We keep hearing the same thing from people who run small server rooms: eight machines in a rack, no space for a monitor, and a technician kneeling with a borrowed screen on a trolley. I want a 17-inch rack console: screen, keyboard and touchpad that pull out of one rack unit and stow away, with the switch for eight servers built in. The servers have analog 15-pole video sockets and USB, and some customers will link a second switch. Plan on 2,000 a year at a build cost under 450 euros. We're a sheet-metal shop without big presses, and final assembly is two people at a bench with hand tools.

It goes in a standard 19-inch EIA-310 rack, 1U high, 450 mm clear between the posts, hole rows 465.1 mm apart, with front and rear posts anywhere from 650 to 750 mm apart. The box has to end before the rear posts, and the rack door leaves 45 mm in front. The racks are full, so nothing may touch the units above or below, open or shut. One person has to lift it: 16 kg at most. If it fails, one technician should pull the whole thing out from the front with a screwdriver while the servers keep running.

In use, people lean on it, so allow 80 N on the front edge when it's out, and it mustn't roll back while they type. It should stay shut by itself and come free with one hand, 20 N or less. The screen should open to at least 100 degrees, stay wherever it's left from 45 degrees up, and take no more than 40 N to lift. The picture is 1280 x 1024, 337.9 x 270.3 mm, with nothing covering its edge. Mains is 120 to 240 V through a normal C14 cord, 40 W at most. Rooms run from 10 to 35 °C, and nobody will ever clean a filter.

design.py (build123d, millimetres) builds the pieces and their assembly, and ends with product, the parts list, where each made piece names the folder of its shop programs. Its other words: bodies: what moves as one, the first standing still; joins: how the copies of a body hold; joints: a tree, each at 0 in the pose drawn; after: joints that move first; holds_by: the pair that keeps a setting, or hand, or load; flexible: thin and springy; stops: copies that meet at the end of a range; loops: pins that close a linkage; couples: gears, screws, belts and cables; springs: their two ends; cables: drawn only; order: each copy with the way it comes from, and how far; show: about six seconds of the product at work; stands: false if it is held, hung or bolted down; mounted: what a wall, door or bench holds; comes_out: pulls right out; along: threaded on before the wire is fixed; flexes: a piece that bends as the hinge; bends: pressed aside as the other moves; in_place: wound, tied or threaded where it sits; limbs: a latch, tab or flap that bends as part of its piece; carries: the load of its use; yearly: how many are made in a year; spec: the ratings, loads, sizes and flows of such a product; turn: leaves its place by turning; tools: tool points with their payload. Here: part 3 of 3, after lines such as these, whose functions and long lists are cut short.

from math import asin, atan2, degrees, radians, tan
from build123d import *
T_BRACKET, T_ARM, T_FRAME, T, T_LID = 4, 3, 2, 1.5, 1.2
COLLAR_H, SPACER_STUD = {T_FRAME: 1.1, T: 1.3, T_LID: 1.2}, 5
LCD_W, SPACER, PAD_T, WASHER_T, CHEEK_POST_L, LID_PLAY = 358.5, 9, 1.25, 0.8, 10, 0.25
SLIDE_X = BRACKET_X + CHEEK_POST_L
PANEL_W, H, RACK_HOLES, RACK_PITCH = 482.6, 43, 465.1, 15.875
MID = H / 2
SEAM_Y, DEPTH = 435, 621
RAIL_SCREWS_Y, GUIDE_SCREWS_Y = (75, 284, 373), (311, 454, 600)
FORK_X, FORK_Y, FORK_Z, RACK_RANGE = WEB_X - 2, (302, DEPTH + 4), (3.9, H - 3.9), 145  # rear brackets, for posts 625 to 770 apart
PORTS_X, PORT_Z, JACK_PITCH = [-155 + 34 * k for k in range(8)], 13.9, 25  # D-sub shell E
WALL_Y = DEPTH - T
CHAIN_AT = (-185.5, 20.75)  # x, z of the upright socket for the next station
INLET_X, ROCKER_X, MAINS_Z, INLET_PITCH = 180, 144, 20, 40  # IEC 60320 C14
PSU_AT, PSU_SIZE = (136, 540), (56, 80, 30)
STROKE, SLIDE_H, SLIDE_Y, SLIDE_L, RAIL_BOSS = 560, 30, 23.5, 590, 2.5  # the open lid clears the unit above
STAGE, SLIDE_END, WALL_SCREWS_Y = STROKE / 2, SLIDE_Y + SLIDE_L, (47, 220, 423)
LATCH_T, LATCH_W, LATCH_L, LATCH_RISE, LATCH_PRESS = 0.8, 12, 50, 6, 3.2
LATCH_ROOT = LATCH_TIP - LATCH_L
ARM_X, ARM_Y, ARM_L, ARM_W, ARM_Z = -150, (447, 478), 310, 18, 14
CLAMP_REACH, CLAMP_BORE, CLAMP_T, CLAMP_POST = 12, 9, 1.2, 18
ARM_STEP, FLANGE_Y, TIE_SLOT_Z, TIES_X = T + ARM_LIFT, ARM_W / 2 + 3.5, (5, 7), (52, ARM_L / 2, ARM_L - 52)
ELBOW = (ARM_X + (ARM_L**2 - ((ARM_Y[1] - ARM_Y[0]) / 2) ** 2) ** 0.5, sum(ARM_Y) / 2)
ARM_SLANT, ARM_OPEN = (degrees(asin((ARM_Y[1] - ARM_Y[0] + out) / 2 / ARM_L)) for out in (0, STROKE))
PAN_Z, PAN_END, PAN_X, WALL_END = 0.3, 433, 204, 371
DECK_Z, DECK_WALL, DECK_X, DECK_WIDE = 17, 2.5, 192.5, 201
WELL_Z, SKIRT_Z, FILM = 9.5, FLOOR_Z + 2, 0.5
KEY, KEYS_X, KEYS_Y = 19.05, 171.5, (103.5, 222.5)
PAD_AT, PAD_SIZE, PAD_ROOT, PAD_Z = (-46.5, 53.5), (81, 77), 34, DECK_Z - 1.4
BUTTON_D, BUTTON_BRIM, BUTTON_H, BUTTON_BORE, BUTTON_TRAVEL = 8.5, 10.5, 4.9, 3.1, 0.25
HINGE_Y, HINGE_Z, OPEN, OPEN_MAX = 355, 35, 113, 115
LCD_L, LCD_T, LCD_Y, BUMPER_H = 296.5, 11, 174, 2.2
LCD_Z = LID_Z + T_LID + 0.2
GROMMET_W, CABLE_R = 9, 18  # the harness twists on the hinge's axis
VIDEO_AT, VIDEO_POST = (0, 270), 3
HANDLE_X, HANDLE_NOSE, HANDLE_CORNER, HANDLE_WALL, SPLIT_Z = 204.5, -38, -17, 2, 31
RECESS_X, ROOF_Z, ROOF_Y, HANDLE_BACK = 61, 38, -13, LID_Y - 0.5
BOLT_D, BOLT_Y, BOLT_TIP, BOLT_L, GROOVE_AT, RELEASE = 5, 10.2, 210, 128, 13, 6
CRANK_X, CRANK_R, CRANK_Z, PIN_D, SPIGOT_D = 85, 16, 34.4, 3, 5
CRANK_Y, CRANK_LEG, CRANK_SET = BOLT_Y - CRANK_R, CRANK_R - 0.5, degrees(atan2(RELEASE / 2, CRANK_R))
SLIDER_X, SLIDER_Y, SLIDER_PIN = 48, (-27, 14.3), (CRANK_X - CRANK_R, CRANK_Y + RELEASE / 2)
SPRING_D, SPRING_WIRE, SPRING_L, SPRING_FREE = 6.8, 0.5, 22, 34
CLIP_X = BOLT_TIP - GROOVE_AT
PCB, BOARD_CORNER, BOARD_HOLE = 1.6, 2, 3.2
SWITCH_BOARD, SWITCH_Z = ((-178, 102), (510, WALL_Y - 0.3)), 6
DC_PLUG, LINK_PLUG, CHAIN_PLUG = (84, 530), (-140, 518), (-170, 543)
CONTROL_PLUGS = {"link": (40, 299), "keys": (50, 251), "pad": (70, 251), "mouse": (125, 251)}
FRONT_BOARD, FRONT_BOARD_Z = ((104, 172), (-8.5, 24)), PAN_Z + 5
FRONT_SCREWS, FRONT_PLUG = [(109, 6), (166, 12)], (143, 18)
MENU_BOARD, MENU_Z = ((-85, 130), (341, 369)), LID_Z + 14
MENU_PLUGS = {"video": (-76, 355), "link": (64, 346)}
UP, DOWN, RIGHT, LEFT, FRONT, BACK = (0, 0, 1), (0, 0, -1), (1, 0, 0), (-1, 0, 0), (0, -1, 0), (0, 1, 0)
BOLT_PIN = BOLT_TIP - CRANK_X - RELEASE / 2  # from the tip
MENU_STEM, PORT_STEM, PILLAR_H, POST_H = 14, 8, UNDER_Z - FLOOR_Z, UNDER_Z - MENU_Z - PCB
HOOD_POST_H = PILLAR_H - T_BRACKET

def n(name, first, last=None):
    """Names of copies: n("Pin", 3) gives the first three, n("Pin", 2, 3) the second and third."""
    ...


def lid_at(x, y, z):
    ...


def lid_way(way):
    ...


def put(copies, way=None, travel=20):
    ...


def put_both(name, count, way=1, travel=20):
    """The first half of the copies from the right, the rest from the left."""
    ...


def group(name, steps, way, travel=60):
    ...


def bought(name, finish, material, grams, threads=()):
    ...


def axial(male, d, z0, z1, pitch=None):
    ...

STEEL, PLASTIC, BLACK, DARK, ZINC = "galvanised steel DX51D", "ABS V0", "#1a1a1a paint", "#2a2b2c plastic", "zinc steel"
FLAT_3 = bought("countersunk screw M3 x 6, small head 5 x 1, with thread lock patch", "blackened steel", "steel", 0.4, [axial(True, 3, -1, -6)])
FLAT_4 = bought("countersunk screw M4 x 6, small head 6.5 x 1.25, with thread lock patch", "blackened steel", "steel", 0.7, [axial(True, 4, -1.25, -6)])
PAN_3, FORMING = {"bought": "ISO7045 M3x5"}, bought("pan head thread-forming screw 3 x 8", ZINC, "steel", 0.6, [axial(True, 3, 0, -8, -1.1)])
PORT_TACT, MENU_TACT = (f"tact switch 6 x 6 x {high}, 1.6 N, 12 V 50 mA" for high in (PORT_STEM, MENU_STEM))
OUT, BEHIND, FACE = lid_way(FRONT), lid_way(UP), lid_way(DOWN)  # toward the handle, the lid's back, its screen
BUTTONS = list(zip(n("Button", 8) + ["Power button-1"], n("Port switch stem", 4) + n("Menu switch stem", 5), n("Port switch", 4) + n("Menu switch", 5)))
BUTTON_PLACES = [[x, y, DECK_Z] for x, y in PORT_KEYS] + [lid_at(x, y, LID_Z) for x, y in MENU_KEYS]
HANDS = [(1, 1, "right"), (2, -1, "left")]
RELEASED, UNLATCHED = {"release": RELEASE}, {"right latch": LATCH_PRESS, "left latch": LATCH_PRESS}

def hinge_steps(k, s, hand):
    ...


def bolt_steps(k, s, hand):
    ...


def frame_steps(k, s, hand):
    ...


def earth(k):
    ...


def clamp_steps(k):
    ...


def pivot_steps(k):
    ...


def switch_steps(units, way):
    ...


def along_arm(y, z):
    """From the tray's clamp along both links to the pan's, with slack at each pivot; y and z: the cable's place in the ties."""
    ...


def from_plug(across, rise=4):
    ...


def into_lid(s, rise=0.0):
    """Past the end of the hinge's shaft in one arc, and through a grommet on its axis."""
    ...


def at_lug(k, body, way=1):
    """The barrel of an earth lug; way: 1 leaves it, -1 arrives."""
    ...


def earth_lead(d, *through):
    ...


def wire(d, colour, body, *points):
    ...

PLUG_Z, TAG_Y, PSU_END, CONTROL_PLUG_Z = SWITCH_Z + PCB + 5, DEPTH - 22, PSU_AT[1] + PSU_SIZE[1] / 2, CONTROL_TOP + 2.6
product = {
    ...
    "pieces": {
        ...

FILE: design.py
        "USB socket": bought("USB type A socket, upright", "nickel", "steel", 2),
        "Upgrade jack": bought("modular jack 4P4C, upright", "#2c2c2c plastic", "PBT", 2),
        "Mode switch": bought("slide switch SPDT 12 V 0.1 A", "black plastic", "PA6", 1),
        "Power LED": bought("green LED 3 mm in right-angle holder, 2 V 0.02 W", "#1f9d4d plastic", "epoxy", 0.3),
        "Status LED": bought("diffused LED 3 mm on spacer, 2 V 0.01 W", "#e4e4e0 plastic", "epoxy", 0.2),
        "Number display": bought("two-digit LED display 0.28 inch on spacer, 2 V 0.04 W", "#35302e plastic", "epoxy", 1.5),
        **{name: bought(PORT_TACT, "black plastic", "PA6", 0.2) for name in ("Port switch", "Port switch stem")},
        **{name: bought(MENU_TACT, "black plastic", "PA6", 0.2) for name in ("Menu switch", "Menu switch stem")},
        "Disc spring pack": bought("disc springs DIN 2093 A 12.5, six nests of two, 10.2 high when free, set to 1000 N", "blackened steel", "spring steel", 6),
        "Panel spacer": bought(f"male-female spacer M3 x {SPACER}", "nickel", "brass", 1.5, [axial(True, 3, 0, -SPACER_STUD), axial(False, 3, SPACER, SPACER - 6)]),
        "Lid post": bought(f"male-female spacer M3 x {POST_H:.0f}", "nickel", "brass", 1.2, [axial(True, 3, 0, -SPACER_STUD), axial(False, 3, POST_H, POST_H - 5.5)]),
        "Hood post": bought(f"male-female spacer M3 x {HOOD_POST_H:.0f}", "blackened steel", "steel", 6, [axial(True, 3, 0, -SPACER_STUD), axial(False, 3, HOOD_POST_H, HOOD_POST_H - 6)]),
        "Pillar": bought(f"hexagon spacer M3 x {PILLAR_H:.0f}", "blackened steel", "steel", 6, [axial(False, 3, 0, PILLAR_H)]),
        "Deck screw": bought("countersunk thread-forming screw 3 x 10, small head 5 x 1", "blackened steel", "steel", 0.5, [axial(True, 3, -1, -10, -1.1)]),

        "Panel screw": bought("countersunk screw M3 x 8, small head 5 x 1, with thread lock patch", "blackened steel", "steel", 0.5, [axial(True, 3, -1, -8)]),
        "Panel pad": bought("rubber washer 3.2 x 7, 1.5 thick when free", "black rubber", "rubber", 0.1),
        "Pivot screw": bought("shoulder screw DIN 923 M4 x 1.6, with thread lock patch", ZINC, "steel", 1.9, [axial(True, 4, 0, -6)]),
        "Cable clamp": bought(f"cable clamp, P form, for a bundle of {CLAMP_BORE}", "black plastic", "PA6", 1),
        "Cord tie": bought("releasable cable tie 2.5 x 100", "black plastic", "PA6", 0.3) | {"flexible": True},
        "Grommet": bought(f"split slide-in grommet {GROMMET_W} x 6", "black rubber", "rubber", 0.5),
        "Lock pin": bought("spring pin ISO 8752 3 x 8, 3.4 before it is driven in", "blackened steel", "spring steel", 0.3),
        "Edge guard": bought("clip-on edge guard for 1.5 sheet, 18 long", "black plastic", "PA6", 0.2),
        "Cable tie": bought("cable tie 2.5 x 100", "black plastic", "PA6", 0.3) | {"flexible": True},
        "Earth lug": bought("crimp ring terminal M4", "tin", "copper", 0.8),
        "Toothed washer": bought("toothed washer DIN 6798 A 4.3", ZINC, "spring steel", 0.2),
        **{f"{name} screw": FLAT_3 for name in ("Strike", "Tray", "Cover", "Supply", "Pillar", "Hinge cover", "Lid", "Arm")},
        **{f"{name} screw": FLAT_4 for name in ("Frame", "Rail", "Bracket")},

        **{f"{name} screw": PAN_3 for name in ("Switch board", "Front board", "Well", "Menu board")},
        **{f"{name} screw": FORMING for name in ("Keyboard", "Control board")},
        **{f"{name} standoff": {"bought": f"STANDOFF M3x{high}", "finish": finish} for name, high, finish in
           (("Video", VIDEO_POST, BLACK), ("Pan", 5, ZINC), ("Tray", 6, ZINC), ("Strike", 8, ZINC), ("Menu", 14, ZINC), ("Clamp", CLAMP_POST, ZINC))},
        "Cheek standoff": {"bought": "STANDOFF M4x10"},
        "Cheek screw": {"bought": "ISO7045 M4x10"},
        "Guide screw": {"bought": "ISO7045 M4x6", "finish": "blackened steel"},
        **{f"{name} screw": {"bought": f"ISO7045 M3x{length}"} for name, length in (("Video", 4), ("Inlet", 6), ("Clamp", 8))},
        "Handle screw": {"bought": "TAPPING 2.9x13", "finish": "blackened steel"},
        "Earth stud": {"bought": "STUD M4x10"},
        **{f"{name} nut": {"bought": "ISO4032 M4"} for name in ("Earth", "Pivot")},
        "Hinge nut": {"bought": "ISO7040 M6"},
        **{f"{name} screw": {"bought": "ISO4762 M5x5"} for name in ("Stop", "Peg")},  # set with thread lock, as the cheek screws are
        "E-clip": {"bought": "DIN6799 3.2"},
        "Bumper": {"bought": "FOOT 9x2.2", "finish": "#303030 rubber"},
    },
    "bodies": {
        "frame": n("Side frame", 2),
        **{f"{hand} rear bracket": [f"Rear bracket-{k}"] for k, s, hand in HANDS},
        **{f"{hand} middle": [f"Middle rail-{k}"] for k, s, hand in HANDS},
        "rear link": ["Cable arm link-1", "Pivot screw-2", "Pivot nut-2"] + n("Cable tie", 3),
        "front link": ["Cable arm link-2", "Pivot screw-3", "Pivot nut-3"] + n("Cable tie", 4, 6),
        "drawer": [copy for name, count in (
            ("Drawer pan", 1), ("Moving rail", 2), ("Rail screw", 6), ("End cap", 2), ("Pan standoff", 2), ("Front board", 1),
            ("Front board screw", 2), ("Mouse socket", 1), ("Power LED", 1), ("Deck", 1), ("Deck screw", 11), ("Keyboard", 1), ("Keyboard screw", 4), ("Touchpad", 1),
            ("Touchpad surround", 1), ("Palm film", 1), ("Control cover", 1), ("Control film", 1), ("Control board", 1), ("Control board screw", 5), ("Status LED", 11),
            ("Number display", 2), ("Port switch", 4), ("Hinge cover", 1), ("Pillar", 1), ("Pillar screw", 1), ("Hinge cover screw", 5), ("Right hinge bracket", 1),
            ("Left hinge bracket", 1), ("Bracket screw", 6), ("Cheek standoff", 4), ("Cheek screw", 4), ("Stop screw", 2), ("Peg screw", 2), ("Friction plate", 8),
            ("Hood post", 2), ("Well screw", 3)) for copy in n(name, count)] + n("Edge guard", 3, 4) + ["Clamp standoff-2", "Cable clamp-2", "Clamp screw-2", "Earth stud-4"] + earth(4),
        "lid": [copy for name, count in (
            ("Bezel", 1), ("Lid back", 1), ("Hinge arm", 2), ("Hinge shaft", 2), ("Friction washer", 10), ("Disc spring pack", 2), ("Hinge nut", 2), ("LCD module", 1),
            ("Panel spacer", 4), ("Panel pad", 4), ("Panel screw", 4), ("Lid screw", 5), ("Arm screw", 4), ("Video standoff", 4), ("Video controller", 1), ("Video screw", 4), ("Menu standoff", 4), ("Menu board", 1),
            ("Menu board screw", 3), ("Lid post", 1), ("Menu switch", 5), ("USB socket", 1), ("Upgrade jack", 1), ("Mode switch", 1), ("Menu film", 1), ("Bumper", 2),
            ("Grommet", 2), ("Handle base", 1), ("Handle cover", 1), ("Handle screw", 4), ("Lock spring", 2)) for copy in n(name, count)] + ["Earth stud-5"] + earth(5),
        **{f"{hand} latch": [f"Extension latch-{k}"] for k, s, hand in HANDS},
        "slider": ["Release slider-1"],
        **{f"{hand} lock arm": [f"Lock arm-{k}"] for k, s, hand in HANDS},
        **{f"{hand} lock shaft": [f"Lock shaft-{k}", f"Lock pin-{k}", f"E-clip-{k}"] for k, s, hand in HANDS},
        **{f"button {k}": [cap, stem] for k, (cap, stem, _) in enumerate(BUTTONS, 1)},
    },
    "joins": [
        *[[copy, sheet, "press"] for sheet, copies in (
            ("Strike-1", n("Strike standoff", 2)), ("Strike-2", n("Strike standoff", 3, 4)), ("Rear tray-1", n("Tray standoff", 6) + n("Earth stud", 3) + ["Clamp standoff-1"]),
            ("Drawer pan-1", n("Pan standoff", 2) + n("Cheek standoff", 4) + ["Earth stud-4", "Clamp standoff-2"]), ("Lid back-1", n("Video standoff", 4) + ["Earth stud-5"]),
            ("Bezel-1", n("Menu standoff", 4)), ("Rear cover-1", ["Earth stud-6"])) for copy in copies],
        *[[copy, board, "solder"] for board, copies in (
            ("Switch board-1", n("Port shell", 8)), ("Front board-1", ["Mouse socket-1", "Power LED-1"]),
            ("Control board-1", n("Status LED", 11) + n("Number display", 2) + n("Port switch", 4)),
            ("Menu board-1", n("Menu switch", 5) + ["USB socket-1", "Upgrade jack-1", "Mode switch-1"])) for copy in copies],
        *[[copy, base, "glue"] for base, copies in (
            ("Deck-1", ["Palm film-1", "Touchpad-1", "Touchpad surround-1"]), ("Control cover-1", ["Control film-1"]),
            ("Bezel-1", ["Menu film-1"] + n("Bumper", 2))) for copy in copies],
        *[[cap, stem, "press"] for cap, stem, _ in BUTTONS],
        *[[guard, sheet, "clamp"] for guard, sheet in zip(n("Edge guard", 4), ["Rear tray-1"] * 2 + ["Drawer pan-1"] * 2)],
        *[[tie, f"Cable arm link-{k // 3 + 1}", "tie"] for k, tie in enumerate(n("Cable tie", 6))],
        ["Cord tie-1", "Rear tray-1", "tie"],
        *[[f"Lock pin-{k}", f"Lock shaft-{k}", "press"] for k in (1, 2)],
        *[[f"Hinge arm-{k}", f"Hinge shaft-{k}", "press"] for k in (1, 2)],
        *[[f"End cap-{k}", f"Moving rail-{k}", "snap"] for k in (1, 2)],
        ["Mains switch-1", "Rear tray-1", "snap"],
    ],
    "joints": [
        # Catches and latches hold the drawer at full stroke; pushed home with the lid shut, it is held by the lock shafts
        *[{"name": f"{hand} middle", "type": "slide", "on": "frame", "moves": f"{hand} middle", "at": [s * SLIDE_X, SLIDE_Y, MID], "axis": FRONT, "range": [0, STAGE]} for k, s, hand in HANDS],
        {"name": "drawer", "type": "slide", "on": "right middle", "moves": "drawer", "at": [0, SLIDE_Y, MID], "axis": FRONT, "range": [0, STAGE], "after": UNLATCHED},
        *[{"name": f"{hand} rear bracket", "type": "slide", "on": "frame", "moves": f"{hand} rear bracket", "at": [s * FORK_X, GUIDE_SCREWS_Y[-1], MID], "axis": BACK,
           "range": [0, RACK_RANGE], "comes_out": True} for k, s, hand in HANDS],
        *[{"name": f"{hand} latch", "type": "hinge", "on": "drawer", "moves": f"{hand} latch", "at": [s * (SLIDE_X + T), LATCH_ROOT, MID], "axis": [0, 0, s],
           "range": [0, LATCH_PRESS], "flexes": f"Extension latch-{k}"} for k, s, hand in HANDS],
        # The lock shafts hold the lid only when it is stowed; each hinge rubs on six greased faces, and the nuts are set until the pair holds 7 N m
        {"name": "lid", "type": "hinge", "on": "drawer", "moves": "lid", "at": [0, HINGE_Y, HINGE_Z], "axis": RIGHT, "range": [OPEN - OPEN_MAX, OPEN], "after": RELEASED,
         "holds_by": ["Friction washer-2", "Friction plate-2"]},
        {"name": "release", "type": "slide", "on": "lid", "moves": "slider", "at": lid_at(0, 0, ROOF_Z), "axis": OUT, "range": [0, RELEASE],
         "holds_by": "hand"},  # the lock springs return it through the arms
        *[{"name": f"{hand} lock arm", "type": "hinge", "on": "lid", "moves": f"{hand} lock arm", "at": lid_at(s * CRANK_X, CRANK_Y, CRANK_Z), "axis": BEHIND,
           "range": sorted([0, 2 * s * CRANK_SET])} for k, s, hand in HANDS],
        *[{"name": f"{hand} lock shaft", "type": "slide", "on": "lid", "moves": f"{hand} lock shaft", "at": lid_at(s * CLIP_X, BOLT_Y, SPLIT_Z), "axis": [-s, 0, 0],
           "range": [0, RELEASE]} for k, s, hand in HANDS],
        {"name": "rear link", "type": "hinge", "on": "frame", "moves": "rear link", "at": [ARM_X, ARM_Y[1], ARM_Z], "axis": UP, "range": [ARM_SLANT - ARM_OPEN, 0]},
        {"name": "front link", "type": "hinge", "on": "rear link", "moves": "front link", "at": [*ELBOW, ARM_Z + ARM_STEP], "axis": UP, "range": [0, 2 * (ARM_OPEN - ARM_SLANT)]},
        # The dome in its switch returns a button
        *[{"name": f"button {k}", "type": "slide", "on": "drawer" if k < 5 else "lid", "moves": f"button {k}", "at": at, "axis": DOWN if k < 5 else BEHIND,
           "range": [0, BUTTON_TRAVEL], "holds_by": "hand"} for k, at in enumerate(BUTTON_PLACES, 1)],
    ],
    "limbs": [
        # The range ends on the touchpad's switches, which then give 0.25 more
        *[{"name": f"{hand} click", "of": "Touchpad surround-1", "at": [PAD_AT[0], PAD_ROOT + 10, DECK_Z - 0.6], "axis": RIGHT, "range": [0, 0.55],
           "box": [[PAD_AT[0] - 50 * (s < 0), 0, DECK_Z - 2], [PAD_AT[0] + 50 * (s > 0), PAD_ROOT + 10, DECK_Z + 1]]} for k, s, hand in HANDS],
    ],
    "stops": [
        *[{"joint": "drawer", "at": at, "between": ["Moving rail-1", "Middle rail-1"]} for at in (0, STAGE)],
        *[{"joint": f"{hand} middle", "at": at, "between": [f"Middle rail-{k}", f"Fixed rail-{k}"]} for k, s, hand in HANDS for at in (0, STAGE)],
        *[{"joint": f"{hand} rear bracket", "at": 0, "between": [f"Rear bracket-{k}", f"Fixed rail-{k}"]} for k, s, hand in HANDS],
        {"joint": "lid", "at": OPEN, "between": ["Bumper-1", "Deck-1"]},
        {"joint": "lid", "at": OPEN - OPEN_MAX, "between": ["Hinge arm-1", "Stop screw-1"]},
        *[{"joint": "release", "at": at, "between": ["Release slider-1", "Handle cover-1"]} for at in (0, RELEASE)],
    ],
    "couples": [{"follows": f"{hand} middle", "drive": "drawer", "ratio": 1, "between": [f"Middle rail-{k}", f"Moving rail-{k}"]} for k, s, hand in HANDS],  # the slides keep their two stages in step
    "bends": [[f"Slide catch-{k}", f"Middle rail-{k}"] for k in (1, 2)],
    "loops": [
        {"between": ["front link", "drawer"], "at": [ARM_X, ARM_Y[0], ARM_Z + 2 * ARM_STEP], "axis": UP},
        *[{"between": [f"{hand} lock arm", "slider"], "type": "slot", "at": lid_at(s * SLIDER_PIN[0], SLIDER_PIN[1], CRANK_Z), "axis": BEHIND,
           "along": lid_way(Vector(-s * CRANK_R, RELEASE / 2, 0).normalized())} for k, s, hand in HANDS],
        *[{"between": [f"{hand} lock arm", f"{hand} lock shaft"], "type": "slot", "at": lid_at(s * (BOLT_TIP - BOLT_PIN), BOLT_Y, CRANK_Z), "axis": BEHIND,
           "along": lid_way(Vector(s * RELEASE / 2, CRANK_R, 0).normalized())} for k, s, hand in HANDS],
    ],
    "springs": [{"copy": f"Lock spring-{k}", "from": ["lid", lid_at(s * (CLIP_X - 0.6 - SPRING_L), BOLT_Y, SPLIT_Z)],
                 "to": [f"{hand} lock shaft", lid_at(s * (CLIP_X - 0.6), BOLT_Y, SPLIT_Z)]} for k, s, hand in HANDS],
    "cables": [
        wire(2.2, "brown", "frame", ((INLET_X - 7, TAG_Y, MAINS_Z - 2), FRONT), ((ROCKER_X + 14, PSU_END + 5, 25), LEFT), ((ROCKER_X, DEPTH - 16, MAINS_Z + 3.5), BACK)),
        wire(2.2, "brown", "frame", ((ROCKER_X, DEPTH - 16, MAINS_Z - 3.5), FRONT), ((PSU_AT[0], PSU_END, 10), FRONT)),
        wire(2.2, "blue", "frame", ((INLET_X + 7, TAG_Y, MAINS_Z - 2), FRONT), ((INLET_X - 4, PSU_END + 2, 28), LEFT), ((PSU_AT[0] + 22, PSU_END + 12, 17), LEFT), ((PSU_AT[0] + 10, PSU_END, 10), FRONT)),
        earth_lead(2.2, ["frame", [INLET_X, TAG_Y, MAINS_Z + 2], FRONT], at_lug(0, "frame", -1)),
        earth_lead(2.2, ["frame", [PSU_AT[0] + 20, PSU_END, 10], BACK], ["frame", [172, 592, 6], RIGHT], ["frame", [188, 570, 6], FRONT], at_lug(1, "frame", -1)),
        earth_lead(2.2, at_lug(5, "frame"), ["frame", [176, 570, 30], BACK], ["frame", [187, 570, 20], FRONT], at_lug(1, "frame", -1)),  # long enough to lift the cover off
        earth_lead(1.8, at_lug(2, "frame"), ["frame", [-181, 556, 24], UP], ["frame", [-170, 528, 33], FRONT], *along_arm(3.4, 12.6),
                   ["drawer", [-128, 392, 27], RIGHT], ["drawer", [95, 416, 6], RIGHT], at_lug(3, "drawer", -1)),
        earth_lead(1.8, at_lug(3, "drawer"), ["drawer", [140, 412, 20], RIGHT], *into_lid(1, -1.9), at_lug(4, "lid", -1)),
        *[wire(1.8, colour, "frame", ((PSU_AT[0] - PSU_SIZE[0] / 2, DC_PLUG[1] + d, 24), LEFT), ((DC_PLUG[0], DC_PLUG[1] + d, PLUG_Z), DOWN)) for colour, d in (("red", -2), ("black", 2))],
        wire(4, "grey", "frame", ((CHAIN_AT[0], WALL_Y - 9, CHAIN_AT[1]), FRONT), ((CHAIN_PLUG[0], CHAIN_PLUG[1] + 18, 31), FRONT), ((*CHAIN_PLUG, PLUG_Z), DOWN)),
        {"d": 4.5, "finish": "black rubber", "through": [
            from_plug(-7), *along_arm(8.2, 9.5), ["drawer", [-125, 388, 18], RIGHT], ["drawer", [-10, 396, 6], RIGHT],
            *[["drawer", [CONTROL_PLUGS["link"][0], y, z], FRONT] for y, z in ((360, 5), (330, 5.5), (CONTROL_PLUGS["link"][1], CONTROL_PLUG_Z))]]},
        {"d": 4.5, "finish": "black rubber", "through": [
            from_plug(-12), *along_arm(3.7, 9.5), *into_lid(-1), ["lid", lid_at(-100, 338, 38.5), lid_way((1, -0.5, 0))], ["lid", lid_at(VIDEO_AT[0] - 35, VIDEO_AT[1] + 30, 36), OUT]]},
        {"d": 3.5, "finish": "black rubber", "through": [
            from_plug(-8, 6.5), *along_arm(6, 12.8), ["drawer", [-125, 389, 30], RIGHT], ["drawer", [138, 394, 34], RIGHT], *into_lid(1, 1),
            *[["lid", lid_at(*at), way] for at, way in (((116, 357, 38), LEFT), ((96, 341, 37), OUT), ((80, 326, 33), LEFT), ((*MENU_PLUGS["link"], MENU_Z - 3), lid_way(BACK)))]]},

        wire(2.5, "grey", "lid", (lid_at(*MENU_PLUGS["video"], MENU_Z - 4), OUT), (lid_at(-60, 324, 35), OUT), (lid_at(VIDEO_AT[0] + 35, VIDEO_AT[1] + 30, 36), OUT)),
        *[wire(d, colour, "lid", (lid_at(VIDEO_AT[0] + x, VIDEO_AT[1] - 30, 36), OUT), (lid_at(to, 120, LCD_Z + LCD_T + d / 2), OUT))
          for d, colour, x, to in ((4, "grey", -5, -5), (2, "red", 8, 150))],  # video and backlight
        wire(1.5, "white", "drawer", ((CONTROL_PLUGS["keys"][0] + 10, KEYS_Y[1] + 11, WELL_Z + 0.5), BACK), ((*CONTROL_PLUGS["keys"], CONTROL_PLUG_Z), BACK)),
        wire(1.5, "white", "drawer", ((PAD_AT[0], 83, WELL_Z), DOWN), ((-40, 110, 4), BACK), ((-38, 228, 4), BACK), ((58, 240, 6), RIGHT), ((*CONTROL_PLUGS["pad"], CONTROL_PLUG_Z), BACK)),
        wire(3, "black", "drawer", ((*FRONT_PLUG, FRONT_BOARD_Z + PCB + 2), BACK), ((138, 100, 4.5), BACK), ((130, 232, 4.8), BACK), ((*CONTROL_PLUGS["mouse"], CONTROL_PLUG_Z), BACK)),
    ],
    "order": [
        put("Drawer pan-1"), put(n("Pan standoff", 2) + ["Earth stud-4", "Clamp standoff-2"], DOWN), *put_both("Cheek standoff", 4),
        *[put([f"{name}-{k}" for name in ("Fixed rail", "Slide catch", "Middle rail", "Moving rail", "Extension latch")], (s, 0, 0), 30) for k, s, hand in HANDS], *put_both("Rail screw", 6, -1),
        put(n("End cap", 2), FRONT, 25), put("Edge guard-3", LEFT, 6), put("Edge guard-4", RIGHT, 6), *[put(copy, UP, 45) for copy in earth(4)],
        *[step for hand in HANDS for step in hinge_steps(*hand)], put(n("Bracket screw", 6), DOWN), *put_both("Cheek screw", 4, -1),
        put("Pillar-1", UP, 45), put("Pillar screw-1", DOWN), *clamp_steps(2),
        # On the line the hinge cover goes on last, over the harness and with the lid shut
        {"put": ["Hinge cover-1"], "turn": {"at": [0, PAN_END, H], "axis": LEFT, "angle": 60}, "from": BACK, "travel": 100}, put(n("Hinge cover screw", 5), UP),
        *group("front board", [put("Front board-1"), put(["Mouse socket-1", "Power LED-1"], UP)], UP), put(n("Front board screw", 2), UP),
        {"group": "deck", "steps": [put("Deck-1"), put(["Keyboard-1", "Touchpad-1", "Palm film-1"], UP), put(["Touchpad surround-1"] + n("Keyboard screw", 4), UP), put(n("Well screw", 3), DOWN)]},
        {"put": ["@deck"], "path": [[0, -8, 0], [0, 0, 60]]},
        *group("control panel", [
            put("Control cover-1"), put("Control film-1", UP),
            *group("control board", [put("Control board-1"), put(n("Status LED", 11) + n("Number display", 2), UP), *switch_steps(BUTTONS[:4], UP)], DOWN, 25),
            put(n("Control board screw", 5), DOWN)], UP),
        put(n("Deck screw", 11), DOWN),
        *group("lid", [
            put("Bezel-1"), put(n("Menu standoff", 4), FACE), put(["Menu film-1"] + n("Bumper", 2), FACE), put(n("Grommet", 2), BEHIND),
            *group("menu board", [put("Menu board-1"), put(["USB socket-1", "Upgrade jack-1", "Mode switch-1"], FACE), *switch_steps(BUTTONS[4:], FACE)], BEHIND, 30),
            put(n("Menu board screw", 3) + ["Lid post-1"], BEHIND),
            {"group": "panel", "steps": [put("LCD module-1"), *put_both("Panel spacer", 4), *put_both("Panel pad", 4)]}, {"put": ["@panel"], "path": [lid_way((0, 8, 0)), lid_way((0, 0, 30))]},
            # The back's standoffs and stud are pressed in before it is coated, and their threads masked
            *group("lid back", [put("Lid back-1"), put(n("Video standoff", 4) + ["Earth stud-5"], BEHIND), *[put(copy, FACE) for copy in earth(5)],
                                put("Video controller-1", FACE, 30), put(n("Video screw", 4), FACE)], BEHIND, 30),
            *put_both("Panel screw", 4), put(n("Lid screw", 5), BEHIND),
            *group("stow lock", [put("Handle base-1"), *[step for hand in HANDS for step in bolt_steps(*hand)], put(n("Lock arm", 2), BEHIND), put("Release slider-1", BEHIND)], FACE, 30),
            put("Handle cover-1", lid_way((0, -0.03, 1))), put(n("Handle screw", 4), BEHIND)], OUT, 100),
        *put_both("Arm screw", 4),
        *[step for hand in HANDS for step in frame_steps(*hand)], *put_both("Frame screw", 6), *put_both("Guide screw", 6),
        *group("rear box", [
            put("Rear tray-1"), put(n("Tray standoff", 6) + n("Earth stud", 3) + ["Clamp standoff-1"], DOWN), put("Edge guard-1", LEFT, 6), put("Edge guard-2", RIGHT, 6),
            put("Cable arm link-1", UP, 40), *pivot_steps(1), put("Cable arm link-2", UP, 40), *pivot_steps(2),
            {"group": "switch board", "steps": [put("Switch board-1"), *[put([f"Port shell-{k}", f"Port insert-{k}"], UP) for k in range(1, 9)]]},
            {"put": ["@switch board"], "turn": {"at": [0, WALL_Y, 2 * PORT_Z - SWITCH_Z - PCB], "axis": LEFT, "angle": 20}, "path": [[0, -25, 9], [0, 0, 50]]},
            {"put": ["Chain shell-1", "Chain insert-1"], "path": [[0, -25, 0], [0, 0, 50]]}, put(n("Jack screw", 16) + n("Chain jack screw", 2), BACK),
            put(n("Switch board screw", 6), UP, 45), put("Power supply-1", UP, 45), put(n("Supply screw", 2), DOWN), *[put(copy, UP, 45) for copy in earth(1)], *clamp_steps(1),
            put(["Mains inlet-1", "Mains switch-1"], BACK, 30), put(n("Inlet screw", 2), BACK)], DOWN),
        put(n("Tray screw", 4), DOWN), *[put(copy, UP, 45) for copy in earth(2) + earth(3)], *pivot_steps(3), {"put": n("Cable tie", 6) + ["Cord tie-1"], "in_place": "tied"},
        *group("cover", [put("Rear cover-1"), put("Earth stud-6", UP), *[put(copy, DOWN) for copy in earth(6)], put("Cover brace-1", DOWN), put(n("Cover screw", 3), UP)], UP, 15),
        put(n("Cover screw", 4, 10), UP), put(n("Rear bracket", 2), BACK, 350),
    ],
    "show": [
        {"move": RELEASED, "seconds": 0.3}, {"move": {"lid": OPEN}, "seconds": 1.2}, {"move": UNLATCHED, "seconds": 0.2},
        {"move": {"drawer": STAGE}, "seconds": 1.6}, {"move": {"release": 0, "right latch": 0, "left latch": 0}, "seconds": 0.3},
        {"move": {"lid": 0}, "seconds": 1.4}, {"move": {"button 9": BUTTON_TRAVEL}, "seconds": 0.2}, {"light": True, "move": {"button 9": 0}, "seconds": 1},
    ],
    "carries": [{"on": ["Deck-1"], "newtons": 100}],
    "stands": False,
    "mounted": n("Side frame", 2) + n("Rear bracket", 2),  # each by its ear
    "spec": {
        "size": [PANEL_W, None, None], "grams": 13800, "volts": 240, "watts": 30, "celsius": [0, 40],
        "mates": [["Side frame-1", "rack 19 1U"], ["Mains inlet-1", "C14"]],
        "swap": {"pull": FRONT, "grip": "Handle base-1", "tools": True},  # stowed and locked, it is drawn off its rear brackets once a screw blocks the release and the rack's four front screws are out
        "work": [{"drive": "release", "by": "finger", "out": "right lock shaft", "travel": RELEASE}],
    },
}
